An online toy brand wants a small quadcopter shaped like a twin-tail fighter jet, for children from about eight and adults who have never flown. It will be flown in living rooms and on calm days outside, will hit furniture often, and must hold its height without help. It should look like a jet on the ground too, standing and rolling on an undercarriage, with lights that show it is on. It must sense walls and people on all four sides so that it can steer away.

Most returns of such toys are for broken noses and arms, lost propellers and parcels dropped on the way. The owner must be able to replace a propeller by hand and take the battery out for charging. The brand's charger, already in stock, takes a single 3.7 V lithium cell with a two-pin BT2.0 plug. Remote and charger are bought separately.

The maker is a toy moulding shop with its own circuit-board line. It accepts moving side cores in two moulds at most.

| Item | Target or limit |
|---|---|
| Volume | 200,000 a year |
| Factory cost, aircraft only | at most US$10 |
| Length × span × height | at most 280 × 220 × 80 mm |
| Flying mass | at most 60 g |
| Power in hover | 11.5 W at 3.7 V |
| Hover on one charge | 0.08 h (4.8 minutes) |
| Obstacle sensing | 0.4 m, on four sides |
| Radio reach | 25 m |
| Drop | ten times from 1 m on a hard floor, and still flies |
| Propellers | tips shielded against touch from the side |
| Battery compartment | opens only with a tool; its fastener cannot be lost |

# The design

**Sixty grams and 4.8 minutes**

Mass rules everything here. Hovering 0.08 h at 11.5 W takes 0.92 Wh. A 300 mAh cell holds 1.11 Wh, so the flight uses 83% of it. A 250 mAh cell holds 0.925 Wh and would land empty. I take the 300 mAh pack, 32 × 20.5 × 7.5 and 8 g, and budget 53 g for the whole aircraft. Hover power grows with mass to the power 1.5: at the 60 g limit it would be about 14 W, and the flight nearly a minute shorter. The limit is therefore not a figure to fill up.

For the drop I assume a 10 mm stop, which means 100 g on average. A 2.9 g motor with its propeller then pulls on its mount with 2.8 N, over ten times its 0.23 N of full thrust. Crashes size the structure; flight does not.

**Four holes in a jet**

The rotors must sit inside the jet's outline. I use propellers 39 across in openings of 44.4. With 31 mm propellers the ideal power rises by a quarter, to about 14.5 W, and the time is missed. With 46 mm ones and the same tip gap, only 7 mm of foam would remain between the side and rear openings.

An X layout is the usual choice. To clear a 27 wide equipment tray, its axes must lie at least 35.7 from the centreline. The front openings would then reach x 58 at y 24, where the swept leading edge is already at 54. A plus layout fits: two rotors on the centreline at y ±45.7, two in the wings at x ±39, y −2. Front and rear turn clockwise, the sides anticlockwise, so speed differences give pitch, roll and yaw without moving surfaces. The mean thrust line lies at y −1, and cell, board and sensor box sit close to it.

The cost aim decides the motors. Brushless ones would need four three-phase drives; a brushed coreless motor needs one transistor and a diode. I take a 7 × 16 can at 14,000 rpm/V and 0.7 ohm, driving the propeller directly. Its torque constant is 60/(2π × 14,000), or 0.68 mN·m/A. Full throttle needs 1.1 mN·m, about 1.7 A with friction, and (3.7 − 1.7 × 0.7) × 14,000 gives 35,000 rpm. Hover needs 0.63 mN·m against 0.8 continuous, so full throttle is for bursts. Stall gives 3.5 mN·m. Four times 0.23 N is 0.92 N against 0.52 N of weight, a ratio of 1.8 before losses from the arms in the wash. The cell's 7.5 A, or 15 A in bursts, covers the 6.9 A of full throttle.

**Hard skeleton, soft skin**

A hollow plastic jet would have two skins of roughly 150 cm² each. At 0.8 thick that is about 22 g, against a budget of 8 g for bead foam, and it breaks the mass limit. The airframe is therefore polypropylene bead foam, steam-moulded in one piece and parted along the chine. Its rotor openings are narrowest at the parting, so both tool halves draw. The fins lean out 30 degrees and could not stay in that tool with a clean shape, so they are moulded flat and glued into slanted slots.

Foam alone holds no motor in line. One injection-moulded PP frame carries everything heavy: tray, four channel arms, motor holders, and half rings under the wings. At this volume one larger mould costs less than joining arms by hand. An arm is 6.4 wide and 4.2 deep with 0.8 walls. At the tray, 2.8 N on 25.5 mm gives 71 N·mm and about 11 MPa, against PP's yield of some 30. A flat landing that stops within 4 mm would reach that, so the arm's root must be worked out for the peak load.

Motors push in from below between four crush ribs until they meet a lip, which takes the thrust. Two barbs then snap 0.45 under the can, against pushing the motor out with the propeller; their hold is still to be worked out. Ten posts rise through the foam. Eight take small screwed retainers that squeeze the foam by 0.3 to 0.4; two take the saddle of the sensor box. No glue joins frame and foam.

The propellers are PP, pressed on a 0.8 shaft. Three ABS legs are cemented into keyed sockets, because ABS takes the cement readily. Their axle holes need side cores, as do the airframe's slanted fin slots. PP wheels 11 across run on knurled 1.5 pins. The nose wheel is 143 ahead of the main axles, which have a 66 track.

**Eyes, leads and the battery**

The sensor box stands on a stem, so its forward emitter at z 54.2 looks over a canopy about 46.5 high. Four infrared emitters pulse in turn and one domed receiver listens. Black PP sleeves and a tube moulded into the lid keep direct light off the receiver. The shells are PP, closed by two screws.

Under each arm run two motor leads and two lamp leads, ending in one four-way plug. The lamp, pressed into its clip, keeps the leads in. The controller limits each motor to 2 A, the rating of the plug's contacts; stall would otherwise draw 5.1 A. The pressure sensor that holds height breathes through an open-cell pad. The aerial, 31 long, ends in the foam's hollow above the board.

The cell lies in a PP belly pan with 1.1 free under the pan's deck for swelling. Its socket hangs on a flying lead with 38 of slack, so plug and socket come out into the hand and unplugging never pulls on the board. The door hooks in at the front and closes with one M1.6 screw, which an E-clip keeps in the door.

**Putting it together**

Motors, lamps and pad go into the frame from below, then the flight board, the plugs and the pan. Legs and fins are glued into the flame-treated foam, which is lowered over the posts and screwed down. The sensor box is built on its saddle, plugged in by hand on a looped lead, and screwed on. Propellers, battery and door come last. Eight retainer screws and two saddle screws free a damaged airframe, once the sensor lead is unplugged.

**Against the brief**

- Size: met, 248 × 192 × about 70 of 280 × 220 × 80.
- Mass: to be tested; the budget is 53 g and counts on bead foam of about 45 g/l.
- Hover power and time: to be tested. The energy suffices at 53 g and 11.5 W, but the propeller's efficiency is an estimate.
- Supply and plug: met, one 3.7 V cell on BT2.0.
- Sensing at 0.4 m, radio at 25 m and holding height: to be tested.
- Drop: to be tested. I expect dents under the retainers and possibly bent wheel rims, which would then need thickening. Upside down, the receiver's dome lies within about a millimetre of the line from fin tips to canopy, so it will take knocks; the fins must grow taller. Packing against parcel drops isn't drawn yet.
- Shielded tips: missed in part. On the wingtip side the foam reaches z 28.1, which is the blades' middle height, so the tips are half exposed. That rim needs raising.
- Propeller change by hand: not shown; the hub's grip must suit both fingers and crashes, and needs a sum.
- Undercarriage and lights: met; the heavy parts balance near y 0, between axles at y 104 and −39, and there are four lamps.
- Battery compartment: met; it needs a screwdriver, and the screw, free after 2.1, is held by its clip at 2.4.
- Side cores: met, in the leg and airframe moulds only, two as allowed.
- Volume: not shown. One mould per moulded part is planned; its cavities (retainers alone: 1.6 million a year) must be worked out, and cycle times tested.
- Cost: not costed; parts and labour must be summed against US$10 before release. Brushed motors, the one-piece frame and the snap-in motors serve it.

design.py (build123d, millimetres) builds the pieces and their assembly, and ends with product, the parts list, where each made piece names the folder of its shop programs. Its other words: bodies: what moves as one, the first standing still; joins: how the copies of a body hold; joints: a tree, each at 0 in the pose drawn; holds_by: the pair that keeps a setting, or hand, or load; flexible: thin and springy; stops: copies that meet at the end of a range; rolls: how it runs on the floor; cables: drawn only; order: each copy with the way it comes from, and how far; show: about six seconds of the product at work; along: threaded on before the wire is fixed; yearly: how many are made in a year; spec: the ratings, loads, sizes and flows of such a product; turn: leaves its place by turning; drives: what moves each axis; balances: it walks, flies, swims or balances. Part 1 of 2:

FILE: design.py
"""Fighter-jet quadcopter. x to starboard, y forward, z up; the origin lies on the floor under the sensor dome."""
import functools
import math
from bisect import bisect
from itertools import accumulate

from build123d import *


SIDES = (1, -1)
UP, DOWN = (Align.CENTER, Align.CENTER, Align.MIN), (Align.CENTER, Align.CENTER, Align.MAX)
DRAFT = 1
WALL, RIB_T = 0.8, 0.9
LEAD_IN = 0.3

# Rotor cross: place, hand (1 anticlockwise from above), heading of the arm toward the centre, angle of the blades
END_ROTOR_Y, SIDE_ROTOR_X, SIDE_ROTOR_Y = 45.7, 39, -2
ROTORS = {
    "front": ((0, END_ROTOR_Y), -1, 270, 124),
    "right": ((SIDE_ROTOR_X, SIDE_ROTOR_Y), 1, 180, 18),
    "rear": ((0, -END_ROTOR_Y), -1, 90, 0),
    "left": ((-SIDE_ROTOR_X, SIDE_ROTOR_Y), 1, 0, -6),
}
DUCT_R, DUCT_LAND, FOAM_DRAFT = 22.2, 2.6, 2.5

# Airframe. The chine is level over the fuselage and droops with the wings. The skin is smooth, without bead cells and vent pips
CHINE_Z, CHINE_X, DROOP = 26.3, 12, 3
WING_PLANE = Plane(Pos(CHINE_X, 0, CHINE_Z) * Rot(0, DROOP, 0) * Pos(-CHINE_X, 0, 0))
EDGE_DRAFT, EDGE_R, CORNER_R = 5, 1.1, 2
STRAKE = [(6, 36), (31.6, 36), (31.2, 44), (28, 75), (25.7, 83.5), (9.6, 109), (6, 109)]
WING = [(17, -50), (36.5, -52.3), (88.5, -36.6), (88.5, -5), (31.2, 42.6), (24, 48.6), (17, 45)]
TAILPLANE = [(3, -45), (3, -73), (13.5, -75), (18.5, -77), (22.5, -81.3), (39.3, -96.2), (57.8, -89.2), (58.5, -75.2), (26.6, -45)]
STRAKE_UP, WING_UP, WING_CROWN, TAIL_UP = 2.6, 3.1, 1.3, 2.5
WING_DOWN, STRAKE_DOWN, TAIL_DOWN = 1.7, 1.3, 2.3
CROWN_FOOT, CROWN_TOP = 1.6, 4.4
# Rows: y, half width, bottom, top, height of the widest line, fullness above and below it
FOREBODY = [(60, 12.8, 20.9, 42.5, CHINE_Z, 2.3, 2.3), (72, 12.8, 20.9, 43.3, CHINE_Z, 2.3, 2.3), (79, 12.5, 20.9, 42.8, CHINE_Z, 2.3, 2.3),
            (92, 11.8, 20.7, 38.8, CHINE_Z, 2.5, 2.2), (105, 10.7, 20.7, 37.3, CHINE_Z, 2.4, 1.9), (117, 9.3, 21.3, 37, CHINE_Z, 2.1, 1.6),
            (125, 8.3, 22.1, 35.3, CHINE_Z, 2, 1.6), (135, 6.6, 23.1, 33, CHINE_Z, 1.9, 1.6), (144, 4.2, 24.1, 30.4, CHINE_Z, 1.9, 1.7),
            (149, 2.3, 25, 28.3, CHINE_Z, 1.9, 1.8), (152, 0.7, 25.7, 27, CHINE_Z, 1.9, 1.9)]
CANOPY = [(77.5, 8.5, 31, 44.4, 34.5, 2.3, 2), (86, 9, 31, 45.6, 34, 2.3, 2), (95, 9, 30, 46.5, 33, 2.2, 2), (102, 8.5, 30, 45.9, 33, 2.2, 2),
          (109, 7.4, 30, 43.3, 33, 2.2, 2), (115, 5.3, 30, 39.6, 33, 2.2, 2), (120, 2.3, 30, 35, 33, 2.2, 2)]
DECK = [(-69, 24, 26, 28.6, 27, 1.8, 2), (-61, 28, 26, 31.4, 27, 1.8, 2), (-50, 30.5, 26, 33.5, 27, 1.8, 2), (-30, 31, 26, 35.3, 27, 1.8, 2),
        (-10, 31.5, 26, 35.8, 27, 1.8, 2), (25, 31, 26, 35.8, 27, 1.8, 2), (46, 29.6, 26, 36.3, 27, 1.6, 2), (70, 26.6, 26, 37.3, 27, 1.4, 2),
        (82, 23.6, 26, 36, 27, 1.35, 2), (94, 16.6, 26, 34, 27, 1.35, 2), (106, 8.5, 26, 31, 27, 1.35, 2)]
BACK = [(-40, 18.2, 28, 36.4, 29.5, 2.6, 2), (-24, 18.2, 28, 37.7, 29.5, 2.6, 2), (0, 18.2, 28, 38, 29.5, 2.6, 2), (24, 18.2, 28, 38, 29.5, 2.6, 2),
        (40, 18.2, 28, 38, 29.5, 2.6, 2)]
SPINE_W, SPINE_L, SPINE_Z = 8, 50, 38.4
TRUNK = [(14, -71), (26.3, -61), (26.8, -30), (26.8, 42), (25.4, 66), (11, 78)]
TRUNK_Z, TRUNK_TOP, UNDER_Z = 20.2, 26.6, 18
INTAKE_X, INTAKE_W, INTAKE_SIDE = 17.5, 11, [(83, 25.5), (70, 18.3), (66.5, 18.3), (64, 20.5), (64, 25.5)]
INTAKE_MOUTH, INTAKE_MOUTH_Y, INTAKE_MOUTH_Z = (5, 7), 76.5, 24
SHOULDER_AT, SHOULDER_SIZE, SHOULDER_Z = (30, 31), (12, 11), 19.6
MISSILE_X, MISSILE_Z, MISSILE_R = 88.7, 22.5, 4.9
MISSILE_TIP, MISSILE_OGIVE, MISSILE_TAIL, MISSILE_RINGS = 10.5, -5, -44, (-11, -23)
MISSILE_FIN_R, MISSILE_FIN_T, MISSILE_FIN_ROOT, MISSILE_FIN_TIP = 7.4, 3, -31.5, -36.5
NOZZLE_X, NOZZLE_Z = 5.3, 26.5
NOZZLE = [(0, -79.2), (5.6, -79.2), (6.1, -73.8), (6.7, -73.6), (6.7, -72.4), (6.1, -72.2), (6.1, -62), (0, -62)]
LINE_W, LINE_DEPTH = 0.9, 0.5
WING_LINES = [[(61.5, 9.5), (82.4, -8.2), (82.4, -27), (76, -33), (35, -45.5)], [(82.4, -16), (77, -22), (43.5, -32)],
              [(76, -33), (76, -25.7), (50, -33.5), (50, -41)], [(76, -29.3), (50, -37.2)], [(42.5, 25.3), (47.5, 21.1)], [(35.5, 32.5), (32.5, 23)]]
TAIL_LINES = [[(36.5, -58), (55.3, -75.8), (54.7, -86.9), (40, -92.4), (25, -79.3)]]
STRAKE_LINES = [[(13.8, 97.5), (21.5, 83), (20.5, 76), (17, 72), (14.8, 78), (14.8, 90)], [(20.5, 76), (23.5, 73), (23.5, 65), (20.5, 61.5)],
                [(23.5, 65), (26, 62.5)], [(12.5, 99), (12.5, 66.5)], [(14.8, 84), (21, 79.5)], [(21.5, 83), (24.3, 82)], [(17, 72), (17, 68.5), (19.5, 65)]]
DECK_LINES = [*STRAKE_LINES, [(26.5, 43), (26.5, 35.5)], [(23, 26.5), (23, 18)]]
BACK_LINES = [[(5.5, -9), (15, -9)], [(13.8, 9.5), (17, 9.5)], [(5.5, -20), (16.5, -20)], [(6.5, 17), (6.5, 21.5), (14.5, 21.5), (14.5, 17)],
              [(14.5, 17), (14.5, 13), (6.5, 13), (6.5, 17)]]
VENT_AT, VENT_PITCH, VENT_SIZE = (10.5, 17.2), (3, 3.2), 1.6
NOSE_LINES = [[(-0.2, 135), (2.6, 134), (5.3, 124), (5, 118.5), (2.5, 119.5)], [(2.6, 134), (6.2, 132.6)], [(-0.2, 130), (3, 125.3), (-0.2, 120.8)],
              [(-0.2, 71.5), (11, 71.5)]]
CHIN_LINES = [[(-7, 139), (7, 139)], [(-8.5, 113), (8.5, 113)]]

# Fins, in their own plane: u aft from the middle of the root, v up
FIN_X, FIN_Y, FIN_Z, FIN_LEAN, FIN_PITCH = 26.7, -48.3, 30.6, 30, 1
FIN_ROOT, FIN_TIP, FIN_H, FIN_T, FIN_TIP_R, FIN_EDGE_R = 48.5, 16.5, 44.3, 4.3, 4.5, 1.4
FIN_TABS, FIN_TAB_DEPTH, FIN_TAB_T = ((-21, -15), (13, 21)), 3.5, 3.4
FIN_LINES = [[(-19, 2.5), (-5.8, 39), (5.8, 39), (19, 2.5)], [(-7.6, 35), (-2.2, 35), (1.8, 14), (4, 11.5), (15.8, 11.5)], [(1, 34.5), (7.7, 34.5)], [(6, 8.8), (16.7, 8.8)]]
PAD_W, PAD_L, PAD_X, PAD_UP, PAD_DRAFT, PAD_EDGE_R = 13.2, 54, 0.2, 1.2, 8, 0.8
# The tailplane thickens toward the pad: height and outline of the fairing's foot and top
FAIRING = [(26.8, [(12, -55), (11, -72), (19, -76), (24, -81), (36, -85), (43, -78), (42, -63), (32, -53.5)]),
           (29.8, [(18, -55), (18.5, -70), (20.8, -74.6), (24, -76), (31, -76), (33.8, -73.5), (33.8, -62), (31, -55)])]
GLUE_GAP = 0.05

# Retainer posts: place, and the height at which the retainer bears
RING_R = 28
POSTS = [((24, 31), 30.9), ((SIDE_ROTOR_X, SIDE_ROTOR_Y + RING_R), 28.9), ((SIDE_ROTOR_X + RING_R, SIDE_ROTOR_Y), 27.4), ((SIDE_ROTOR_X, SIDE_ROTOR_Y - RING_R), 28.9)]
POST_D, POST_HOLE, FOAM_SQUEEZE = 3.2, 3.35, 0.3
RETAINER_D, RETAINER_FLANGE, RETAINER_COLLAR, RETAINER_H, RETAINER_FLOOR = 5.8, 1.1, 4.5, 2.3, 0.8

# Landing gear
LEGS = {"nose": (0, 104), "right": (33, -39.3), "left": (-33, -39.3)}
WHEEL_D, WHEEL_W, RIM_T, WHEEL_HUB_D, WHEEL_HUB_W, SPOKE_W, SPOKES = 11, 2.2, 1.1, 4, 3, 1.3, 3
AXLE_D, AXLE_L, AXLE_PLAY = 1.5, 6, 0.2
KNURL_D, KNURL_L, KNURL_TEETH, AXLE_HOLE = 1.6, 1.2, 12, 1.51  # the pin's knurl bites into the starboard cheek
AXLE_Z = WHEEL_D / 2
LEG_W, LEG_L, LEG_R, LEG_Z, LEG_TOP, LEG_WALL = 12, 11, 2.2, 11.7, 26, 1.1
CHEEK_W, CHEEK_T, FORK_GAP = 5.6, 1.3, 3.6
LUG_W, LUG_OUT, LUG_Z = 2, 1, 16.5
NOSE_POCKET_Z = 34  # lightens the foam over the nose leg
MAIN_BOSS, MAIN_BOSS_AT, MAIN_BOSS_Z, BOSS_TOP = (19.2, 14), (33, -41.5), 20.6, 25.2

# Saddle on the spine
SADDLE_W, SADDLE_L, SADDLE_Y, SADDLE_R = 25, 18, 1.5, 7
STRAP_W, STRAP_L = 8.6, 41.6
SADDLE_Z, SADDLE_TOP, SADDLE_EDGE_Z = 36.3, 38.8, 37.4
SADDLE_SCREWS = [(0, 17.5), (0, -16.5)]
SADDLE_BOSS_D, SADDLE_BOSS_Z, SADDLE_POST_Z = 5, 35, 34.94  # the posts leave room for the gate's scar
SHAFT_SIZE, SHAFT_Y = (16, 11), 1.5  # way through the foam for the sensor lead and the saddle's well
HOLLOW_SIZE, HOLLOW_Z, HOLLOW_WALL = (34, 52), 32.3, 4  # hollow over the tray, between the rotor openings
HOLLOW_FLAT, HOLLOW_SLOPE = 22, 30  # its ceiling is level over that width, and falls with the back to each side

# Frame
ROOF_Z, TRAY_Z = 24, 16
TRAY_W, TRAY_L, TRAY_R = 27, 47, 4
OUTRIGGER_ROOT, OUTRIGGER_W, OUTRIGGER_T = (12.2, 16.5), 4.4, 1.4
RING_IN, RING_OUT, RING_UNDER, RING_T, RING_PAD_D = 25, 27.2, 2.1, 1.3, 4.6  # the ring's underside lies that far below the chine
TIES, TIE_W, TIE_H = [(POSTS[1][0], (20, SIDE_ROTOR_Y + RING_R)), (POSTS[3][0], (12.2, -20.6))], 1.4, 2.4  # from a ring's ends to the outrigger and the tray
STRUT, STRUT_W = [(4, 0), (9.5, 0), (17.7, 19.2)], 1.4  # outward from the rotor's axis, and across
ARM_W, ARM_DEPTH, ARM_LEVEL_U, ARM_END_TOP, ARM_END_BOTTOM = 6.4, 4.2, 17, 17, 11.3
HOLDER_D, HOLDER_Z, HOLDER_TOP, LIP_D = 9, 7.6, 25.7, 5.4
RIB_W, RIB_R, WINDOW_W, WINDOW_R, WINDOW_Z, WINDOW_TOP = 3.9, 5.55, 2, 4.62, 22.6, 24.6
SLOT_W, SLOT_TOP, SPLIT_TOP = 1.8, 17, 15
SEAT_L, SEAT_PRESS, BORE_PLAY, CRUSH_RIB_AT, CRUSH_RIB_ARC = 10, 0.1, 0.08, (20, 155, 200, 335), 5  # four crush ribs grip the can
BARB_W, BARB_R, BARB_MOUTH_R, BARB_BACK_R, BARB_PLAY = 3, 3.05, 3.4, 3.7, 0.1  # the bar at the foot of each side slot snaps under the can with a barb
CORNER_BOSS, LEDGE = (8.2, 19.3), (10.5, 17)  # inner corners of the screw bosses and of the board's ledges
PAN_SCREWS = [(sx * 9.8, sy * 21) for sx in SIDES for sy in SIDES]
ROOF_HOLE, PLUG_NOTCH = (10, 27), 7.4

# Tapping screws 1.4 and their holes
SCREW_D, SCREW_HEAD_D, SCREW_HEAD_H, PILOT_D, CLEAR_D, HEAD_ROOM_D, BOSS_D = 1.4, 2.7, 1.16, 1.1, 1.6, 3, 3.2
SHORT_SCREW, LONG_SCREW, PILOT_DEPTH = 4, 5, 5

# Coreless motor 716 and propeller
MOTOR_D, MOTOR_L, SHAFT_D, SHAFT_L, MOTOR_Z, PRESS = 7, 16, 0.8, 5.5, 24.8, 0.04
BARB_Z = MOTOR_Z - MOTOR_L - BARB_PLAY
PROP_R, PROP_Z, HUB_D, HUB_H, CAP_D, HUB_TOP = 19.5, 26.1, 6.7, 3.4, 7.1, 6.3
HUB_BORE_DEPTH = MOTOR_Z + SHAFT_L - PROP_Z  # the shaft bottoms in it, which keeps the hub off the holder
HUB_BORE_D, HUB_FLATS_R = 0.84, 0.36  # three crush flats grip the shaft
HUB_CORE, HUB_WEB = (1.3, 2.4, 3), 0.8  # the core's inner and outer radius and its depth; a web ties each blade to the middle
BLADE_Z, BLADE_T, BLADE_EDGE_T, BLADE_CAMBER, BLADE_SHEET = 2, 0.85, 0.55, 0.7, 6
BLADE_TWIST = [(2, 30), (7, 26), (12, 20), (17, 15.5), (22, 12.5)]  # radius, angle
BLADE_PLAN = [(2.4, 1.7), (7, 3.8), (12, 4.5), (16.5, 3.6), (PROP_R, 0)]  # radius, half chord

# Flight board and what is soldered to it
BOARD_W, BOARD_L, BOARD_T, BOARD_Z = 24, 37, 0.8, 20
BOARD_SCREWS = [(-9.2, -15), (9.2, 8.8)]
PICO_PITCH, PICO_HOLE, ARM_WAYS, SENSOR_WAYS = 1.25, 0.5, 4, 3  # Molex PicoBlade; an arm's plug takes its motor's leads in the middle and its lamp's outside
SOCKET_BACK, SOCKET_MOUTH, SOCKET_W, SOCKET_H, SOCKET_AXIS = 1.05, 4.45, 6.75, 3.5, 1.9  # Molex PicoBlade 53048
PICO_NOSE, PICO_GRIP = (5.7, 2.4, 3), (6.7, 3.2, 1)  # Molex PicoBlade 51021, four ways
SENSOR_NOSE, SENSOR_GRIP = [(w - PICO_PITCH, t, h) for w, t, h in (PICO_NOSE, PICO_GRIP)]  # three ways
SENSOR_SOCKET_AT, SENSOR_SOCKET, SENSOR_PIN_OFF = (0, SHAFT_Y), (5.5, 3.2, 4.2), 0.45  # Molex PicoBlade 53047
SUPPLY_AT, SUPPLY_PITCH, SUPPLY_HOLE, SUPPLY_WIRE = (-10.4, -8.6), 2, 0.9, 1.1  # the battery socket's flying lead, AWG 24
SWITCH_AT, SWITCH_BODY, SWITCH_PITCH, SWITCH_HOLE, LEVER, LEVER_L, SWITCH_TRAVEL = (-9, 14.7), (3.7, 8.5, 3.5), 2.54, 0.8, 1.5, 2, 2  # SS12D00 G2
WIRE_HOLE, AERIAL_PAD = 0.6, (10.4, -15)
BARO_AT, BARO_PAD, BARO_PAD_R = (-8.4, 6), (5, 5, 2), 0.8  # bare open-cell foam, with no glue on it, through which the sensor breathes
FENCE_T, FENCE_H, FENCE_PRESS = 0.8, 1, 0.1  # a fence under the tray's roof holds that pad
LED_D, LED_FLANGE_D, LED_FLANGE, LED_L, LED_PITCH, LEAD, LEAD_HOLE = 3, 3.8, 1, 5.3, 2.54, 0.45, 0.9  # T-1
LAMP_U, LAMP_Z, LAMP_DIP, LAMP_LEADS = 15.2, 20, 16, 2
CLIP_U, CLIP_SIZE, CLIP_WRAP, CLIP_NOTCH, CLIP_PRESS = 12.6, (2, 5.2), 0.75, 1.6, 0.09  # the jaws reach that far past the lamp's axis

# Belly pan, battery door and switch cap
PAN_Z, DECK_Z = 6.6, TRAY_Z - WALL
DOOR_Z = PAN_Z - WALL
CELL, CELL_Y, CELL_ROOM_W = (20.5, 32, 7.5), -2.3, 21  # the pack over its protection board, which lies aft; it may swell by 1 under the deck
CELL_REAR, CELL_FRONT = CELL_Y - CELL[1] / 2, CELL_Y + CELL[1] / 2
CELL_PAD, CELL_PAD_R, CELL_PAD_SQUEEZE = (16, 6, 2), 1, 0.6  # on the cell's blunt end
BULKHEAD, BULKHEAD_Y, BULKHEAD_Z = (20, 1.2), CELL_FRONT + CELL_PAD[2] - CELL_PAD_SQUEEZE, 7.6  # its rear face and lower edge
SIDE_RIBS_Y, RIB_Z, LANE_X, LANE_Z = (-14.3, 2.7), 10, 11.45, (8.2, 9.35)  # the leads lie beside the cell, under the ribs
BT_SOCKET, BT_NOSE, BT_GRIP, BT_PITCH = (6, 3.8, 7), (4.8, 2.2, 4.8), (5.8, 3.2, 4), 2  # BT2.0; the housings are plain blocks
PAIR_L, PAIR_Y, PAIR_Z = BT_SOCKET[2] + BT_GRIP[2], 18.3, 12  # plug and socket lie in a cradle ahead of the bulkhead, and lift out on their leads
DOOR_SCREW, DOOR_BOSS_W = (0, -21), 5.6
INSERT_HOLE, INSERT_L, INSERT_RELIEF = 2.6, 3, 1.9  # the M1.6 insert's knurl of 2.9 is melted into this hole, down to a shoulder; it is drawn as set
DOOR_SCREW_D, DOOR_SCREW_L, DOOR_THREAD_L, DOOR_NECK_D, DOOR_HEAD_D, DOOR_HEAD_H = 1.6, 5.5, 2, 1.2, 3, 0.8  # captive screw
DOOR_CLEAR_D, DOOR_HEAD_ROOM_D, DOOR_HEAD_Z = 1.8, 3.3, DOOR_Z + DOOR_HEAD_H
E_CLIP_D, E_CLIP_T, E_CLIP_MOUTH, E_CLIP_ROOM = 3.25, 0.3, 1.01, 3.4  # DIN 6799 1.2; under it the screw backs out 2.4, and is free after 2.1
E_CLIP_Z = DOOR_HEAD_Z + WALL
DECK_VENT, DECK_VENT_PITCH = (19, 13), 15.5
HOOK_W, HOOK_Y, HOOK_REACH = 5, 21.1, 1.3
CAP_BLOCK, CAP_Z, CAP_TOP, CAP_BLOCK_TOP, CAP_NECK, CAP_PAD_L, CAP_PAD_Z = 3.5, 14.5, 15.85, 16.3, 3, 5.6, 10
PLAY, OVERTRAVEL = 0.15, 0.4  # the cap's window is that much longer at each end than the switch's stroke

# Sensor box
BOX_W, BOX_REAR, BOX_FRONT, BAND_Y, BAND = 25, -11, 13.3, 8.7, 0.45
BOX_Z, SEAM_Z, BOX_TOP, BOX_DRAFT, BOX_R = 47.9, 53.2, 58.3, 2, 1.5
BOX_WALL = 0.9
STEM_W, STEM_L, STEM_R, STEM_RECESS_W, STEM_RECESS, STEM_WALL = 17, 12, 1.5, 10.5, 0.6, 1.15
# Ports: place on the wall, height, heading, upward tilt
PORTS = [((0, BOX_FRONT), 54.2, 90, 8), ((BOX_W / 2, SADDLE_Y), SEAM_Z, 0, 0), ((0, BOX_REAR), 54, 270, 8), ((-BOX_W / 2, SADDLE_Y), SEAM_Z, 180, 0)]
SLEEVE_D, SLEEVE_OUT, SLEEVE_IN, SLEEVE_FLANGE_D, SLEEVE_FLANGE = 4.6, 2.3, 2.3, 5.6, 0.8
EMITTER_BEND, EMITTER_DROP = 1.3, 4
DOME_D, DOME_TOP, DOME_L, DOME_FLANGE_D, DOME_PITCH = 5, 61.5, 8.6, 5.8, 2
SENSOR_BOARD, SENSOR_BOARD_Z, SENSOR_NOTCH = (21.6, 21), 50.4, (6.6, 3)
BOX_SCREWS, BOX_PINS, BOX_HEAD_Z = [(8.6, -7.1), (-8.6, 9.4)], [(-8.6, -7.1), (9.2, 10)], 49.3
SHADE_BORE, SHADE_D = 6.1, 7.9  # a tube from the lid down to the board keeps the emitters' stray light off the receiver
SENSOR_PADS = [(x, 4.9) for x in (-3.6, -1.8, 0)]
# The stem's screws and the box's socket stand ahead of the middle, so that stem and saddle each go on one way only
WELL_Y, STEM_SCREW_X, STEM_BOSS_TOP, STEM_RIB = 3.3, 5.6, 44.4, (2.4, 2)  # the ribs' inner end and height
STEM_SCREWS = [(side * STEM_SCREW_X, WELL_Y) for side in SIDES]
BOX_SOCKET, WELL_PLAY, WELL_WALL, WELL_LEDGE = (6.4, 4, 7.5), 0.1, 0.75, 0.45  # Molex PicoBlade 51047; the housing is a plain block
BOX_SOCKET_Z = SADDLE_TOP - WELL_PLAY - BOX_SOCKET[2]


def drafted(plan, z0, z1, angle=DRAFT):
    """A prism that has this plan at z0 and narrows toward z1 by that angle, or widens if the angle is negative."""
    neutral, prisms = Plane((0, 0, z0), z_dir=(0, 0, z1 - z0)), []
    for face in plan.faces():
        prism = Solid.extrude(Pos(0, 0, z0) * face, (0, 0, z1 - z0))
        prisms.append(prism.draft([f for f in prism.faces() if abs(f.normal_at().Z) < 0.5], neutral, angle))
    return prisms


def rounded_plan(size, radius, places=((0, 0),)):
    with BuildSketch() as plan:
        with Locations(*places):
            RectangleRounded(*size, radius)
    return plan.sketch


def block(size, radius, places, z0, z1, angle=DRAFT):
    return drafted(rounded_plan(size, radius, places), z0, z1, angle)


def post(diameter, places, z0, z1, angle=DRAFT / 2):
    """Round posts that have this diameter at z0 and narrow toward z1."""
    plane, height = Plane((0, 0, z0), z_dir=(0, 0, z1 - z0)), abs(z1 - z0)
    return [Pos(*p) * Solid.make_cone(diameter / 2, diameter / 2 - height * math.tan(math.radians(angle)), height, plane) for p in places]


def section(y, half, low, high, mid, n_up, n_down):
    """An outline across the fuselage: two half superellipses that lean in from the widest line."""
    edges = []
    for height, power in ((high - mid, n_up), (low - mid, n_down)):
        lean = min(math.tan(math.radians(FOAM_DRAFT)) * abs(height), 0.6 * half)
        turns = [k * math.pi / 400 for k in range(401)]
        rise = [abs(math.sin(t)) ** (2 / power) if 0 < k < 400 else 0 for k, t in enumerate(turns)]
        fine = [Vector((half - lean * r) * math.copysign(abs(math.cos(t)) ** (2 / power), math.cos(t)), y, mid + height * r) for t, r in zip(turns, rise)]
        run = [0, *accumulate((b - a).length for a, b in zip(fine, fine[1:]))]
        spots = [(bisect(run, s := run[-1] * k / 12) - 1, s) for k in range(1, 12)]
        points = [fine[0], *(fine[i] + (fine[i + 1] - fine[i]) * ((s - run[i]) / (run[i + 1] - run[i])) for i, s in spots), fine[-1]]
        ways = [(points[1] - points[0]), (points[-1] - points[-2])] if power < 2 else [Vector(-lean, 0, way * height) for way in SIDES]
        edges.append(Edge.make_spline(points, [w.normalized() * (run[-1] / 12) for w in ways], parameters=list(range(13)), scale=False))
    return Wire(edges)


def even(rows, count):
    """Rows at even steps, on curves that pass through the given ones and never overshoot them."""
    steps = [math.hypot(b[0] - a[0], max(abs(v - u) for u, v in zip(a[1:4], b[1:4]))) for a, b in zip(rows, rows[1:])]
    rates = [[(v - u) / h for u, v in zip(a, b)] for a, b, h in zip(rows, rows[1:], steps)]
    slopes = [rates[0], *([2 * p * q / (p + q) if p * q > 0 else 0 for p, q in zip(a, b)] for a, b in zip(rates, rates[1:])), rates[-1]]
    out = []
    for i in range(count):
        s, k = i * sum(steps) / (count - 1), 0
        while k < len(steps) - 1 and s > steps[k]:
            s, k = s - steps[k], k + 1
        t, h = s / steps[k], steps[k]
        out.append([(1 + 2 * t) * (1 - t) ** 2 * a + t * (1 - t) ** 2 * h * p + t * t * (3 - 2 * t) * b + t * t * (t - 1) * h * q
                    for a, b, p, q in zip(rows[k], rows[k + 1], slopes[k], slopes[k + 1])])
    return out


def hull(rows, count=18):
    return Solid.make_loft([section(*row) for row in even(rows, count)])


def strip(points, width=LINE_W):
    """The corners of a band of that width along a polyline, anticlockwise."""
    points = [Vector(*p) for p in points]
    ways = [(b - a).normalized() for a, b in zip(points, points[1:])]
    left, right = [], []
    for p, a, b in zip(points, ways[:1] + ways, ways + ways[-1:]):
        across = Vector(-a.Y - b.Y, a.X + b.X) * (width / 2 / (1 + a.dot(b)))
        left.append(p + across)
        right.append(p - across)
    return [(p.X, p.Y) for p in right + left[::-1]]


def both_sides(points):
    return [(side * x, y) for side in SIDES for x, y in points]


def panel_lines(lines, mirrored=False):
    with BuildSketch() as plan:
        for line in lines:
            for side in SIDES[:1 + mirrored]:
                Polygon(*strip([(side * x, y) for x, y in line]), align=None)
    return plan.sketch


def engraved(solid, plan, above):
    """The solid with that plan sunk into its upper side."""
    with BuildPart() as cutter:
        extrude(Pos(0, 0, above) * plan, amount=25, dir=(0, 0, 1))
        add(Pos(0, 0, -LINE_DEPTH) * solid, mode=Mode.SUBTRACT)
    return solid - cutter.part


def engraved_under(solid, plan, under):
    """The solid with that plan sunk into its lower side."""
    with BuildPart() as cutter:
        extrude(Pos(0, 0, under) * plan, amount=10, dir=(0, 0, -1))
        add(Pos(0, 0, LINE_DEPTH) * solid, mode=Mode.SUBTRACT)
    return solid - cutter.part


def plate(outline, up, down):
    """A flat flying surface, widest on the chine, with a rounded upper edge."""
    with BuildPart() as surface:
        with BuildSketch() as plan:
            Polygon(*outline, align=None)
            fillet(plan.vertices(), CORNER_R)
        add(drafted(plan.sketch, 0, up, EDGE_DRAFT))
        fillet(surface.faces().sort_by(Axis.Z)[-1].edges(), EDGE_R)
        add(drafted(plan.sketch, 0, -down, EDGE_DRAFT))
    return WING_PLANE.location * surface.part


def wing():
    with BuildPart() as surface:
        add(plate(WING, WING_UP, WING_DOWN))
        for height, inset in ((WING_UP, CROWN_FOOT), (WING_UP + WING_CROWN, CROWN_TOP)):
            with BuildSketch(WING_PLANE.offset(height)):
                Polygon(*WING, align=None)
                offset(amount=-inset, kind=Kind.INTERSECTION)
        loft(ruled=True)
    return engraved(surface.part, panel_lines(WING_LINES), MISSILE_Z + 2)


def missile():
    with BuildPart() as store:
        with BuildSketch():
            with BuildLine():
                Polyline((0, MISSILE_TIP), (0, MISSILE_TAIL), (MISSILE_R, MISSILE_TAIL), (MISSILE_R, MISSILE_OGIVE))
                Spline((MISSILE_R, MISSILE_OGIVE), (0.66 * MISSILE_R, MISSILE_TIP - 4.5), (0, MISSILE_TIP), tangents=((0, 1), (-1, 0.5)))
            make_face()
            with Locations(*[(MISSILE_R + 0.4, y) for y in MISSILE_RINGS]):
                Circle(0.4 + LINE_DEPTH, mode=Mode.SUBTRACT)
        revolve(axis=Axis.Y)
        for turn in (0, 90, -90):
            with BuildPart(mode=Mode.PRIVATE) as vane:
                with BuildSketch():
                    Polygon((0, MISSILE_TAIL), (MISSILE_FIN_R, MISSILE_TAIL), (MISSILE_FIN_R, MISSILE_FIN_TIP), (MISSILE_R - 1, MISSILE_FIN_ROOT), (0, MISSILE_FIN_ROOT), align=None)
                extrude(amount=MISSILE_FIN_T / 2, both=True)
                fillet(vane.edges().filter_by(Axis.Y).group_by(Axis.X)[-1], EDGE_R)
            add(Rot(0, turn, 0) * vane.part)
    return Pos(MISSILE_X, 0, MISSILE_Z) * store.part


def nozzles():
    with BuildPart() as pair:
        for side in SIDES:
            with BuildSketch(Plane.XY.offset(NOZZLE_Z)):
                Polygon(*[(side * (NOZZLE_X - r), y) for r, y in NOZZLE][::side], align=None)
            revolve(axis=Axis((side * NOZZLE_X, 0, NOZZLE_Z), (0, 1, 0)))
    return pair.part


def fin_place(side):
    """Where a fin's own axes lie in the airframe."""
    return Pos(side * FIN_X, FIN_Y, FIN_Z) * Rot(FIN_PITCH, 0, 0) * Rot(0, side * FIN_LEAN, 0) * Plane((0, 0, 0), (0, -1, 0), (-1, 0, 0)).location


def fin_tabs(gap=0.0):
    with BuildPart() as tabs:
        with BuildSketch():
            for front, back in FIN_TABS:
                with Locations(((front + back) / 2, 0)):
                    Rectangle(back - front + 2 * gap, 2 * (FIN_TAB_DEPTH + gap))
        extrude(amount=FIN_TAB_T / 2 + gap, both=True)
    return tabs.part


def duct(waist):
    """A rotor opening, narrowest where the mould parts."""
    slope = math.tan(math.radians(FOAM_DRAFT - DRAFT))
    with BuildPart() as opening:
        with BuildSketch(Plane.XZ):
            Polygon((0, waist - 12), (DUCT_R + 12 * slope, waist - 12), (DUCT_R, waist - DUCT_LAND / 2), (DUCT_R, waist + DUCT_LAND / 2),
                    (DUCT_R + 22 * slope, waist + 22), (0, waist + 22), align=None)
        revolve(axis=Axis.Z)
    return opening.part


def chine(x):
    return CHINE_Z - max(abs(x) - CHINE_X, 0) * math.tan(math.radians(DROOP))


def saddle_outline(grow=0.0):
    with BuildSketch() as plan:
        with Locations((0, SADDLE_Y)):
            RectangleRounded(SADDLE_W + 2 * grow, SADDLE_L + 2 * grow, SADDLE_R + grow)
        RectangleRounded(STRAP_W + 2 * grow, STRAP_L + 2 * grow, 1 + grow)
    return plan.sketch


def hollow_plan():
    with BuildSketch() as plan:
        Rectangle(*HOLLOW_SIZE)
        with Locations(*[place for place, *_ in ROTORS.values()]):
            Circle(DUCT_R + HOLLOW_WALL, mode=Mode.SUBTRACT)
        fillet(plan.vertices(), 1)
    return plan.sketch


def hollow():
    depth = HOLLOW_Z - ROOF_Z
    with BuildPart() as room:
        add(drafted(hollow_plan(), ROOF_Z, HOLLOW_Z, FOAM_DRAFT))
        with BuildSketch(Plane.XZ), Locations((0, ROOF_Z + depth / 2)):
            Trapezoid(HOLLOW_FLAT + 2 * depth / math.tan(math.radians(HOLLOW_SLOPE)), depth, HOLLOW_SLOPE)
        extrude(amount=HOLLOW_SIZE[1], both=True, mode=Mode.INTERSECT)
    return room.part


def nose_pocket(grow=0.0):
    size = (LEG_W - 2 * LEG_WALL + 2 * grow, LEG_L - 2 * LEG_WALL + 2 * grow)
    return block(size, LEG_R - LEG_WALL, [LEGS["nose"]], LEG_TOP - 1, NOSE_POCKET_Z + grow, FOAM_DRAFT)


def outrigger_plan(side, width):
    root, end = (Vector(side * x, y) for x, y in (OUTRIGGER_ROOT, POSTS[0][0]))
    with BuildSketch() as plan:
        SlotCenterPoint((root + end) / 2, end, width)
    return plan.sketch


def tie_plan(side, width):
    with BuildSketch() as plan:
        for tie in TIES:
            start, end = (Vector(side * x, y) for x, y in tie)
            SlotCenterPoint((start + end) / 2, end, width)
    return plan.sketch


def ring_plan(side, grow=0.0):
    """The half ring under a wing, with a pad for each post and the forked strut from the motor holder."""
    with BuildSketch() as plan:
        Circle(RING_OUT + grow)
        Circle(RING_IN - grow, mode=Mode.SUBTRACT)
        split(bisect_by=Plane.YZ, keep=Keep.TOP)
        with PolarLocations(RING_R, 3, -90, 180, endpoint=True):
            Circle(RING_PAD_D / 2 + grow)
        Polygon(*strip(STRUT[:2], STRUT_W + 2 * grow), align=None)
        Polygon(*strip([STRUT[2], STRUT[1], (STRUT[2][0], -STRUT[2][1])], STRUT_W + 2 * grow), align=None)
    return Pos(side * SIDE_ROTOR_X, SIDE_ROTOR_Y) * Rot(0, 0, 90 - 90 * side) * plan.sketch


def wing_layer(side, low, high):
    """All between two heights above a wing's chine."""
    return Pos(0, 0, chine(SIDE_ROTOR_X)) * Pos(side * SIDE_ROTOR_X, 0) * Rot(0, side * DROOP, 0) * Solid.make_box(90, 90, high - low, Plane((-45, -45, low)))


def ring(side, low, high, grow=0.0):
    return Solid.extrude(ring_plan(side, grow).face(), (0, 0, CHINE_Z + 1)) & wing_layer(side, low, high)


def starboard_half():
    """Strake, wing, missile, tailplane, intake and fin pad of one side."""
    with BuildPart() as half:
        add(wing())
        add(engraved(plate(STRAKE, STRAKE_UP, STRAKE_DOWN), panel_lines(STRAKE_LINES), CHINE_Z + 1))
        add(engraved(plate(TAILPLANE, TAIL_UP, TAIL_DOWN), panel_lines(TAIL_LINES), MISSILE_Z + 2))
        add(missile())
        pad = block((PAD_W, PAD_L), 2.5, [(0, 0)], PAD_UP - 5, PAD_UP, PAD_DRAFT)[0]
        with Locations(Pos(FIN_X + PAD_X, FIN_Y, FIN_Z) * Rot(FIN_PITCH, 0, 0)):
            add(pad.fillet(PAD_EDGE_R, pad.faces().sort_by(Axis.Z)[-1].edges()))
        for z, outline in FAIRING:
            with BuildSketch(Plane.XY.offset(z)):
                Polygon(*outline, align=None)
        loft(ruled=True)
        with BuildSketch(Plane.YZ.offset(INTAKE_X)):
            Polygon(*INTAKE_SIDE, align=None)
        extrude(amount=INTAKE_W / 2, both=True)
        add(drafted(rounded_plan(SHOULDER_SIZE, 4.5, [SHOULDER_AT]), BOSS_TOP, SHOULDER_Z, FOAM_DRAFT))
        add(drafted(rounded_plan(MAIN_BOSS, 2.5, [MAIN_BOSS_AT]), BOSS_TOP, MAIN_BOSS_Z, FOAM_DRAFT))
    return half.part


@functools.cache
def make_airframe():
    with BuildSketch() as back_plan:
        add(panel_lines(BACK_LINES, True))
        with Locations(*both_sides([VENT_AT])), GridLocations(*VENT_PITCH, 2, 2):
            Rectangle(VENT_SIZE, VENT_SIZE)
    half = starboard_half()
    with BuildPart() as foam:
        # Fuselage
        add(engraved(hull(DECK, 24), panel_lines(DECK_LINES, True), CHINE_Z + 1))
        add(engraved(hull(BACK, 6), back_plan.sketch, CHINE_Z + 5))
        add(engraved(engraved_under(hull(FOREBODY, 26), panel_lines(CHIN_LINES), CHINE_Z - 0.6), panel_lines(NOSE_LINES, True), CHINE_Z + 1.2))
        add(hull(CANOPY, 12))
        with Locations((0, 0, SPINE_Z)):
            Box(SPINE_W, SPINE_L, 3, align=DOWN)
        with BuildSketch() as belly:
            Polygon(*TRUNK, *[(-x, y) for x, y in TRUNK[::-1]], align=None)
        add(drafted(belly.sketch, TRUNK_TOP, TRUNK_Z, FOAM_DRAFT))
        # Flying surfaces and nozzles
        add(half)
        add(mirror(half, Plane.YZ, mode=Mode.PRIVATE))
        add(nozzles())
        # Level seats for the inner retainers
        place, z = POSTS[0]
        seats = both_sides([place])
        add(post(RETAINER_D + 0.4, seats, z + FOAM_SQUEEZE, z - 3, -12))
        # Rotor openings and intake mouths
        add([Pos(x, y) * duct(chine(x)) for (x, y), *_ in ROTORS.values()]
            + block(INTAKE_MOUTH, 1, both_sides([(INTAKE_X, INTAKE_MOUTH_Y)]), UNDER_Z, INTAKE_MOUTH_Z, FOAM_DRAFT)
            + post(RETAINER_D + 0.2, seats, z + FOAM_SQUEEZE, z + 4, -8), mode=Mode.SUBTRACT)
        # Seat for the frame, between the four rotor axes, and grooves for its outriggers, ties and rings
        with BuildSketch() as seat:
            Polygon(*[place for place, *_ in ROTORS.values()][::-1], align=None)
        add(drafted(seat.sketch, UNDER_Z, ROOF_Z, FOAM_DRAFT), mode=Mode.SUBTRACT)
        add(hollow(), mode=Mode.SUBTRACT)
        add([groove for side in SIDES for groove in drafted(outrigger_plan(side, OUTRIGGER_W + 0.8), UNDER_Z, ROOF_Z, FOAM_DRAFT)], mode=Mode.SUBTRACT)
        add([groove for side in SIDES for groove in drafted(tie_plan(side, TIE_W + 0.8), UNDER_Z, ROOF_Z, FOAM_DRAFT)], mode=Mode.SUBTRACT)
        add([ring(side, -8, RING_T - RING_UNDER, 0.3) for side in SIDES], mode=Mode.SUBTRACT)
        # Recess for the saddle, holes for the posts and the sensor lead
        extrude(Pos(0, 0, SADDLE_Z) * saddle_outline(0.1), amount=4, mode=Mode.SUBTRACT)
        add(post(SADDLE_BOSS_D + 0.3, SADDLE_SCREWS, SADDLE_BOSS_Z - 0.2, SADDLE_Z + 0.1, -FOAM_DRAFT)
            + block(SHAFT_SIZE, 1.5, [(0, SHAFT_Y)], SADDLE_TOP, UNDER_Z), mode=Mode.SUBTRACT)
        add([hole for p in both_sides([p for p, _ in POSTS]) + SADDLE_SCREWS for hole in post(POST_HOLE, [p], SADDLE_BOSS_Z, UNDER_Z, -DRAFT)], mode=Mode.SUBTRACT)
        # Keyed sockets for the legs, beds and slots for the fins
        socket = block((LEG_W, LEG_L), LEG_R, [(0, 0)], LEG_TOP, UNDER_Z, -DRAFT)[0] + block((LUG_W + 1, 2 * LUG_OUT + 0.4), 0.5, [(0, LEG_L / 2)], LEG_TOP, UNDER_Z, -DRAFT)
        bed = Solid.make_box(FIN_ROOT + 2 * GLUE_GAP, 6, FIN_T + 2 * GLUE_GAP, Plane((-FIN_ROOT / 2 - GLUE_GAP, 0, -FIN_T / 2 - GLUE_GAP))) + fin_tabs(GLUE_GAP)
        add([Pos(*place) * socket for place in LEGS.values()] + [fin_place(side) * bed for side in SIDES], mode=Mode.SUBTRACT)
        add(nose_pocket(), mode=Mode.SUBTRACT)
    return foam.part


@functools.cache
def make_fin():
    with BuildPart() as fin:
        with BuildSketch() as plan:
            Polygon((-FIN_ROOT / 2, 0), (FIN_ROOT / 2, 0), (FIN_TIP / 2, FIN_H), (-FIN_TIP / 2, FIN_H), align=None)
            fillet(plan.vertices().group_by(Axis.Y)[-1], FIN_TIP_R)
        extrude(amount=FIN_T / 2, both=True)
        fillet([e for side in (0, -1) for e in fin.edges().group_by(Axis.Z)[side] if e.center().Y > 1], FIN_EDGE_R)
        add(fin_tabs())
        for side in SIDES:
            extrude(Pos(0, 0, side * FIN_T / 2) * panel_lines(FIN_LINES), amount=LINE_DEPTH, both=True, mode=Mode.SUBTRACT)
    return fin.part


def pilot(mouth, way, depth=PILOT_DEPTH):
    """A pilot hole for a tapping screw, with its lead-in; way is 1 if it runs upward from its mouth."""
    taper = depth / 2 * math.tan(math.radians(0.75 * DRAFT))
    with BuildPart() as hole:
        with BuildSketch(Plane.XZ):
            Polygon(*[(r, way * z) for r, z in ((0, 0), (SCREW_D / 2 + 0.05, 0), (PILOT_D / 2 + taper, LEAD_IN), (PILOT_D / 2 - taper, depth), (0, depth))][::way], align=None)
        revolve(axis=Axis.Z)
    return Pos(*mouth) * hole.part


def arm_place(name):
    """On a rotor's axis at floor level, with x along the arm toward the centre."""
    (x, y), _, heading, _ = ROTORS[name]
    return Pos(x, y) * Rot(0, 0, heading)


def arm_reach(name, width, length):
    """From a rotor's axis to a centred rectangle."""
    return SIDE_ROTOR_X - width / 2 if name in ("left", "right") else END_ROTOR_Y - length / 2


def arch(level_u, level_z, end_z, reach, width, angle):
    """All that lies under an arm's line: an arc up from the holder, then level."""
    start = MOTOR_D / 2 + 0.4
    with BuildPart() as under:
        with BuildSketch(Plane.XZ):
            with BuildLine():
                Polyline((start, end_z), (start, 0), (reach, 0), (reach, level_z), (level_u, level_z))
                TangentArc((level_u, level_z), (start, end_z), tangent=(-1, 0))
            make_face()
        extrude(amount=ARM_W, both=True)
        add(block((4 * reach, width), 1, [(0, 0)], ROOF_Z - ARM_DEPTH, ROOF_Z + 1, angle)[0]
            + block((4 * reach, width), 1, [(0, 0)], ROOF_Z - ARM_DEPTH, 0, -angle)[0], mode=Mode.INTERSECT)
    return under.part


@functools.cache
def arm_outside(name):
    return arch(ARM_LEVEL_U, ROOF_Z, ARM_END_TOP, arm_reach(name, TRAY_W, TRAY_L) + WALL / 2, ARM_W, DRAFT)


@functools.cache
def arm_channel(name):
    return arch(ARM_LEVEL_U, ROOF_Z - WALL, ARM_END_TOP - 1.8 * WALL, arm_reach(name, TRAY_W, TRAY_L) + 1.5 * WALL, ARM_W - 2 * WALL, DRAFT)


LAMP_PLACE = Pos(LAMP_U, 0, LAMP_Z) * Rot(0, -90 - LAMP_DIP, 0)
DIAGONALS = [Rot(0, 0, 45 + 90 * k) for k in range(4)]


@functools.cache
def holder_outside():
    with BuildPart() as holder:
        add(post(HOLDER_D, [(0, 0)], HOLDER_TOP, HOLDER_Z, -DRAFT / 2))
        chamfer(holder.edges().sort_by(Axis.Z)[-1], LEAD_IN)
        with Locations(*DIAGONALS):
            add(block((RIB_R, RIB_W), 0.6, [(RIB_R / 2, 0)], WINDOW_Z, HOLDER_Z, -DRAFT / 2))
    return holder.part

@functools.cache
def barb_way():
    """The steel that comes down through the lip and forms the barbs' upper faces."""
    return block((BARB_W, 2 * HOLDER_D), 0.2, [(0, 0)], BARB_Z, HOLDER_TOP, -DRAFT / 2)[0] & post(2 * BARB_BACK_R, [(0, 0)], BARB_Z, HOLDER_TOP, -0.52 * DRAFT)[0]


@functools.cache
def holder_inside():
    """The motor's seat with its lead-in and barbs, the grooves that open as windows, and the slots that let its two halves spring."""
    with BuildPart() as barbs:
        with BuildSketch(Plane.XZ):
            Polygon((BARB_MOUTH_R, HOLDER_Z), (HOLDER_D / 2, HOLDER_Z), (HOLDER_D / 2, BARB_Z), (BARB_R, BARB_Z), (BARB_R, BARB_Z - LEAD_IN), align=None)
        revolve(axis=Axis.Z)
        Box(BARB_W, 2 * HOLDER_D, HOLDER_TOP, align=UP, mode=Mode.INTERSECT)
    with BuildPart() as side_slots:
        add(block((SLOT_W, HOLDER_D + 1), 0.2, [(0, 0)], SLOT_TOP, HOLDER_Z, -DRAFT / 2))
        Cylinder(BARB_BACK_R, BARB_Z, align=UP, mode=Mode.SUBTRACT)
    with BuildPart() as room:
        with BuildSketch(Plane.XZ):
            bore = (MOTOR_D + BORE_PLAY) / 2
            mouth = bore + (MOTOR_Z - HOLDER_Z) * math.tan(math.radians(0.55 * DRAFT))
            Polygon((0, HOLDER_Z), (mouth + 0.1, HOLDER_Z), (mouth, HOLDER_Z + LEAD_IN), (bore, MOTOR_Z), (LIP_D / 2, MOTOR_Z),
                    (LIP_D / 2 - 0.1, HOLDER_TOP), (0, HOLDER_TOP), align=None)
        revolve(axis=Axis.Z)
        for angle in CRUSH_RIB_AT:
            with BuildSketch(Plane.XZ.rotated((0, 0, angle))):
                crest, foot = (MOTOR_D - SEAT_PRESS) / 2, MOTOR_Z - SEAT_L
                Polygon((crest, foot), (mouth + 0.2, foot - 1.5), (mouth + 0.2, MOTOR_Z), (crest, MOTOR_Z), align=None)
            revolve(axis=Axis.Z, revolution_arc=CRUSH_RIB_ARC, mode=Mode.SUBTRACT)
        add(barbs.part, mode=Mode.SUBTRACT)
        add(barb_way())
        with Locations(*DIAGONALS[:2]):
            add(block((2 * WINDOW_R, WINDOW_W), 0.2, [(0, 0)], WINDOW_TOP, HOLDER_Z, -DRAFT / 2))
        add(side_slots.part)
        add(block((HOLDER_D + 1, SLOT_W), 0.2, [(0, 0)], SPLIT_TOP, HOLDER_Z, -DRAFT / 2))
    return room.part


@functools.cache
def arm(name):
    """An arched channel with the motor holder, and the lamp's clip, through whose notch the motor's leads pass."""
    with BuildPart() as clip:
        add(block(CLIP_SIZE, 0.3, [(CLIP_U, 0)], ROOF_Z, TRAY_Z))
        add(arm_outside(name), mode=Mode.INTERSECT)
        with Locations(LAMP_PLACE):
            Cylinder((LED_D - CLIP_PRESS) / 2, 2 * LED_L, mode=Mode.SUBTRACT)
        split(bisect_by=Plane(LAMP_PLACE * Pos(-CLIP_WRAP, 0) * Rot(0, 90, 0)), keep=Keep.TOP)
        add(block((2 * LED_L, CLIP_NOTCH), 0.2, [(CLIP_U, 0)], LAMP_Z - 1, ROOF_Z), mode=Mode.SUBTRACT)
    reach = arm_reach(name, TRAY_W, TRAY_L)
    with BuildPart() as channel:
        add(arm_outside(name))
        add(arch(ARM_LEVEL_U - 1, ROOF_Z - ARM_DEPTH, ARM_END_BOTTOM, reach + WALL, 2 * ARM_W, DRAFT), mode=Mode.SUBTRACT)
        add(arm_channel(name), mode=Mode.SUBTRACT)
        add(clip.part)
        add(holder_outside())
        add(holder_inside(), mode=Mode.SUBTRACT)
    return channel.part


def tray_outside():
    return block((TRAY_W, TRAY_L), TRAY_R, [(0, 0)], TRAY_Z, ROOF_Z)[0]


def plug_notch(name):
    """Under an arm, where its plug passes the tray's wall."""
    return block((3 * WALL, PLUG_NOTCH), 0.2, [(arm_reach(name, TRAY_W, TRAY_L) + WALL / 2, 0)], ROOF_Z - ARM_DEPTH, TRAY_Z, -DRAFT)[0]


def corners(inner, outer=(TRAY_W / 2, TRAY_L / 2)):
    """Size and places of four blocks that fill the tray's corners."""
    return (outer[0] - inner[0] + 2, outer[1] - inner[1] + 2), [(sx * ((inner[0] + outer[0]) / 2 + 1), sy * ((inner[1] + outer[1]) / 2 + 1)) for sx in SIDES for sy in SIDES]


@functools.cache
def make_frame():
    with BuildPart() as room:
        add(block((TRAY_W - 2 * WALL, TRAY_L - 2 * WALL), TRAY_R - WALL, [(0, 0)], TRAY_Z, ROOF_Z - WALL))
        for inner, z in ((CORNER_BOSS, TRAY_Z), (LEDGE, BOARD_Z + BOARD_T)):
            size, places = corners(inner)
            add(block(size, 1.2, places, z, ROOF_Z, -DRAFT), mode=Mode.SUBTRACT)
        add(post(BOSS_D, BOARD_SCREWS, BOARD_Z + BOARD_T, ROOF_Z, -DRAFT), mode=Mode.SUBTRACT)
        with BuildSketch(Plane.XY.offset(ROOF_Z - WALL)), Locations(BARO_AT):
            inside = [size - FENCE_PRESS for size in BARO_PAD[:2]]
            RectangleRounded(*[size + 2 * FENCE_T for size in inside], BARO_PAD_R + FENCE_T)
            RectangleRounded(*inside, BARO_PAD_R, mode=Mode.SUBTRACT)
        extrude(amount=-FENCE_H, mode=Mode.SUBTRACT)
    with BuildPart() as frame:
        # Tray, outriggers, ties and arms
        add(tray_outside())
        for side in SIDES:
            extrude(Pos(0, 0, ROOF_Z) * outrigger_plan(side, OUTRIGGER_W), amount=OUTRIGGER_T, dir=(0, 0, -1))
            extrude(Pos(0, 0, ROOF_Z) * tie_plan(side, TIE_W), amount=TIE_H, dir=(0, 0, -1))
        add(room.part, mode=Mode.SUBTRACT)
        add([arm_place(name) * arm_channel(name) for name in ROTORS], mode=Mode.SUBTRACT)
        add([arm_place(name) * plug_notch(name) for name in ROTORS], mode=Mode.SUBTRACT)
        add([arm_place(name) * arm(name) for name in ROTORS])
        # Half rings under the wings
        add([ring(side, -RING_UNDER, RING_T - RING_UNDER) for side in SIDES])
        # Posts for the retainers and the saddle
        tops = [(p, z) for place, z in POSTS for p in both_sides([place])] + [(p, SADDLE_POST_Z) for p in SADDLE_SCREWS]
        pillars = [post(POST_D, [(x, y)], z, ROOF_Z if abs(x) < SIDE_ROTOR_X else chine(x) - RING_UNDER + RING_T / 2, -DRAFT)[0] for (x, y), z in tops]
        add([pillar.chamfer(LEAD_IN, None, pillar.edges().sort_by(Axis.Z)[-1:]) for pillar in pillars])
        add([pilot((x, y, z), -1) for (x, y), z in tops], mode=Mode.SUBTRACT)
        # Pilot holes for the pan and the board, way for the sensor plug
        add([pilot((x, y, TRAY_Z), 1) for x, y in PAN_SCREWS] + [pilot((x, y, BOARD_Z + BOARD_T), 1) for x, y in BOARD_SCREWS], mode=Mode.SUBTRACT)
        add(block(ROOF_HOLE, 2, [(0, 0)], ROOF_Z - WALL, ROOF_Z), mode=Mode.SUBTRACT)
    return frame.part


@functools.cache
def make_retainer():
    with BuildPart() as retainer:
        with BuildSketch(Plane.XZ) as half:
            Polygon((CLEAR_D / 2, 0), (RETAINER_D / 2, 0), (RETAINER_D / 2 - 0.05, RETAINER_FLANGE), (RETAINER_COLLAR / 2 + 0.05, RETAINER_FLANGE + 0.2),
                    (RETAINER_COLLAR / 2, RETAINER_H), (HEAD_ROOM_D / 2, RETAINER_H), (HEAD_ROOM_D / 2 - 0.05, RETAINER_FLOOR), (CLEAR_D / 2, RETAINER_FLOOR), align=None)
            fillet([v for v in half.vertices() if v.X > RETAINER_COLLAR / 2 - 0.1 and v.Y in (RETAINER_FLANGE, RETAINER_H)], 0.4)
        revolve(axis=Axis.Z)
    return retainer.part


def blade_sheet(hand, floor=None):
    """The twisted, cambered sheet that a blade is cut from; with a floor, all that lies under its middle."""
    sections = []
    for r, angle in BLADE_TWIST:
        rise = hand * BLADE_SHEET * math.tan(math.radians(angle))

        def arc(middle, edge):
            return Edge.make_spline([Vector(r, -BLADE_SHEET, BLADE_Z - rise - BLADE_CAMBER + edge), Vector(r, 0, BLADE_Z + middle),
                                     Vector(r, BLADE_SHEET, BLADE_Z + rise - BLADE_CAMBER + edge)], parameters=[0, 1, 2])

        if floor is None:
            upper, lower = (arc(way * BLADE_T / 2, way * BLADE_EDGE_T / 2) for way in SIDES)
        else:
            upper, lower = arc(0, 0), Edge.make_line((r, -BLADE_SHEET, floor), (r, BLADE_SHEET, floor))
        sections.append(Wire([upper, Edge.make_line(upper @ 1, lower @ 1), lower, Edge.make_line(lower @ 0, upper @ 0)]))
    return Solid.make_loft(sections)


def propeller(hand):
    with BuildPart() as blade:
        with BuildSketch():
            with BuildLine():
                outline = Spline(*BLADE_PLAN, *[(r, -c) for r, c in BLADE_PLAN[-2::-1]])
                Line(outline @ 1, outline @ 0)
            make_face()
        extrude(amount=HUB_TOP, both=True)
        add(blade_sheet(hand), mode=Mode.INTERSECT)
    with BuildPart() as prop:
        with BuildSketch(Plane.XZ):
            with BuildLine():
                Polyline((0, HUB_TOP), (0, 0), (HUB_D / 2, 0), (HUB_D / 2, HUB_H - 0.3), (CAP_D / 2, HUB_H))
                RadiusArc((CAP_D / 2, HUB_H), (SHAFT_D, HUB_TOP), -1.2 * CAP_D / 2)
                Line((SHAFT_D, HUB_TOP), (0, HUB_TOP))
            make_face()
        revolve(axis=Axis.Z)
        with PolarLocations(0, 2):
            add(blade.part)
        # The shaft's bore with its flats and lead-in, and the cores that keep the hub's wall even
        inner, outer, depth = HUB_CORE
        with BuildSketch():
            Circle(HUB_BORE_D / 2)
            RegularPolygon(HUB_FLATS_R, 3, major_radius=False, mode=Mode.INTERSECT)
        extrude(amount=HUB_BORE_DEPTH, mode=Mode.SUBTRACT)
        Cone(HUB_BORE_D / 2 + 0.2, HUB_FLATS_R - 0.05, LEAD_IN, align=UP, mode=Mode.SUBTRACT)
        with BuildSketch():
            Circle(outer)
            Circle(inner, mode=Mode.SUBTRACT)
            Rectangle(HUB_D, HUB_WEB, mode=Mode.SUBTRACT)
        extrude(amount=depth, taper=DRAFT, mode=Mode.SUBTRACT)
    return prop.part


@functools.cache
def make_propeller_ccw():
    return propeller(1)


@functools.cache
def make_propeller_cw():
    with BuildPart() as prop:
        add(mirror(make_propeller_ccw(), Plane.XZ, mode=Mode.PRIVATE))
    return prop.part


@functools.cache
def make_leg():
    with BuildPart() as leg:
        add(block((LEG_W, LEG_L), LEG_R, [(0, 0)], LEG_TOP, LEG_Z))
        add(block((LUG_W, 2 * LUG_OUT), 0.4, [(0, LEG_L / 2)], LEG_TOP, LUG_Z))
        add(block((LEG_W - 2 * LEG_WALL, LEG_L - 2 * LEG_WALL), LEG_R - LEG_WALL, [(0, 0)], LEG_TOP, LEG_Z + LEG_WALL), mode=Mode.SUBTRACT)
        for side in SIDES:
            with BuildPart(mode=Mode.PRIVATE) as cheek:
                add(block((CHEEK_T, 2 * CHEEK_W), 0.2, [(side * (FORK_GAP + CHEEK_T) / 2, 0)], 0, LEG_Z, -DRAFT / 2))
                with BuildSketch(Plane.YZ):
                    with BuildLine():
                        foot = ThreePointArc((-CHEEK_W / 2, AXLE_Z), (0, AXLE_Z - CHEEK_W / 2), (CHEEK_W / 2, AXLE_Z))
                        Polyline(foot @ 1, (CHEEK_W / 2 + 0.15, LEG_Z), (-CHEEK_W / 2 - 0.15, LEG_Z), foot @ 0)
                    make_face()
                extrude(amount=LEG_W, both=True, mode=Mode.INTERSECT)
            add(cheek.part)
        with Locations(Pos(0, 0, AXLE_Z) * Rot(0, 90, 0)):
            Cylinder(AXLE_HOLE / 2, LEG_W, mode=Mode.SUBTRACT)
    return leg.part


@functools.cache
def make_wheel():
    with BuildPart() as wheel:
        with BuildSketch(Plane.XZ) as half:
            with Locations((WHEEL_D / 2 - RIM_T / 2, 0)):
                Rectangle(RIM_T, WHEEL_W)
            fillet(half.vertices().group_by(Axis.X)[-1], 0.6)
            with Locations(((WHEEL_HUB_D + AXLE_D + AXLE_PLAY) / 4, 0)):
                Rectangle((WHEEL_HUB_D - AXLE_D - AXLE_PLAY) / 2, WHEEL_HUB_W)
            chamfer(half.vertices().group_by(Axis.X)[0], 0.2)
        revolve(axis=Axis.Z)
        with PolarLocations((WHEEL_HUB_D + WHEEL_D - 2 * RIM_T) / 4, SPOKES):
            Box((WHEEL_D - WHEEL_HUB_D) / 2 - RIM_T + 0.6, SPOKE_W, SPOKE_W)
    return wheel.part


def switch_window():
    """The opening for the switch cap, through the pan's deck and down its side."""
    x, y = SWITCH_AT
    inner = x + CAP_BLOCK / 2 + PLAY
    return block((inner + TRAY_W / 2 + 1, CAP_BLOCK + SWITCH_TRAVEL + 2 * OVERTRAVEL), 0.3, [((inner - TRAY_W / 2 - 1) / 2, y)], CAP_Z - PLAY, TRAY_Z + 2, -DRAFT)


def hook_window():
    """The core over the ledge that the door's hook rests on."""
    back, front = HOOK_Y - 0.4, TRAY_L / 2 - WALL - 0.15
    return block((HOOK_W + 2, front - back), 0.2, [(0, (front + back) / 2)], PAN_Z + WALL, TRAY_Z, -DRAFT / 2)


def bay():
    return block((TRAY_W - 2 * WALL, TRAY_L - 2 * WALL), TRAY_R - WALL, [(0, 0)], DECK_Z, PAN_Z, -DRAFT)[0]


def door_notch():
    """In the pan's rear wall, for the door's boss."""
    return block((DOOR_BOSS_W + 2 * PLAY, 4), 0.2, [(0, -TRAY_L / 2 + 1)], RIB_Z, PAN_Z, -DRAFT)[0]
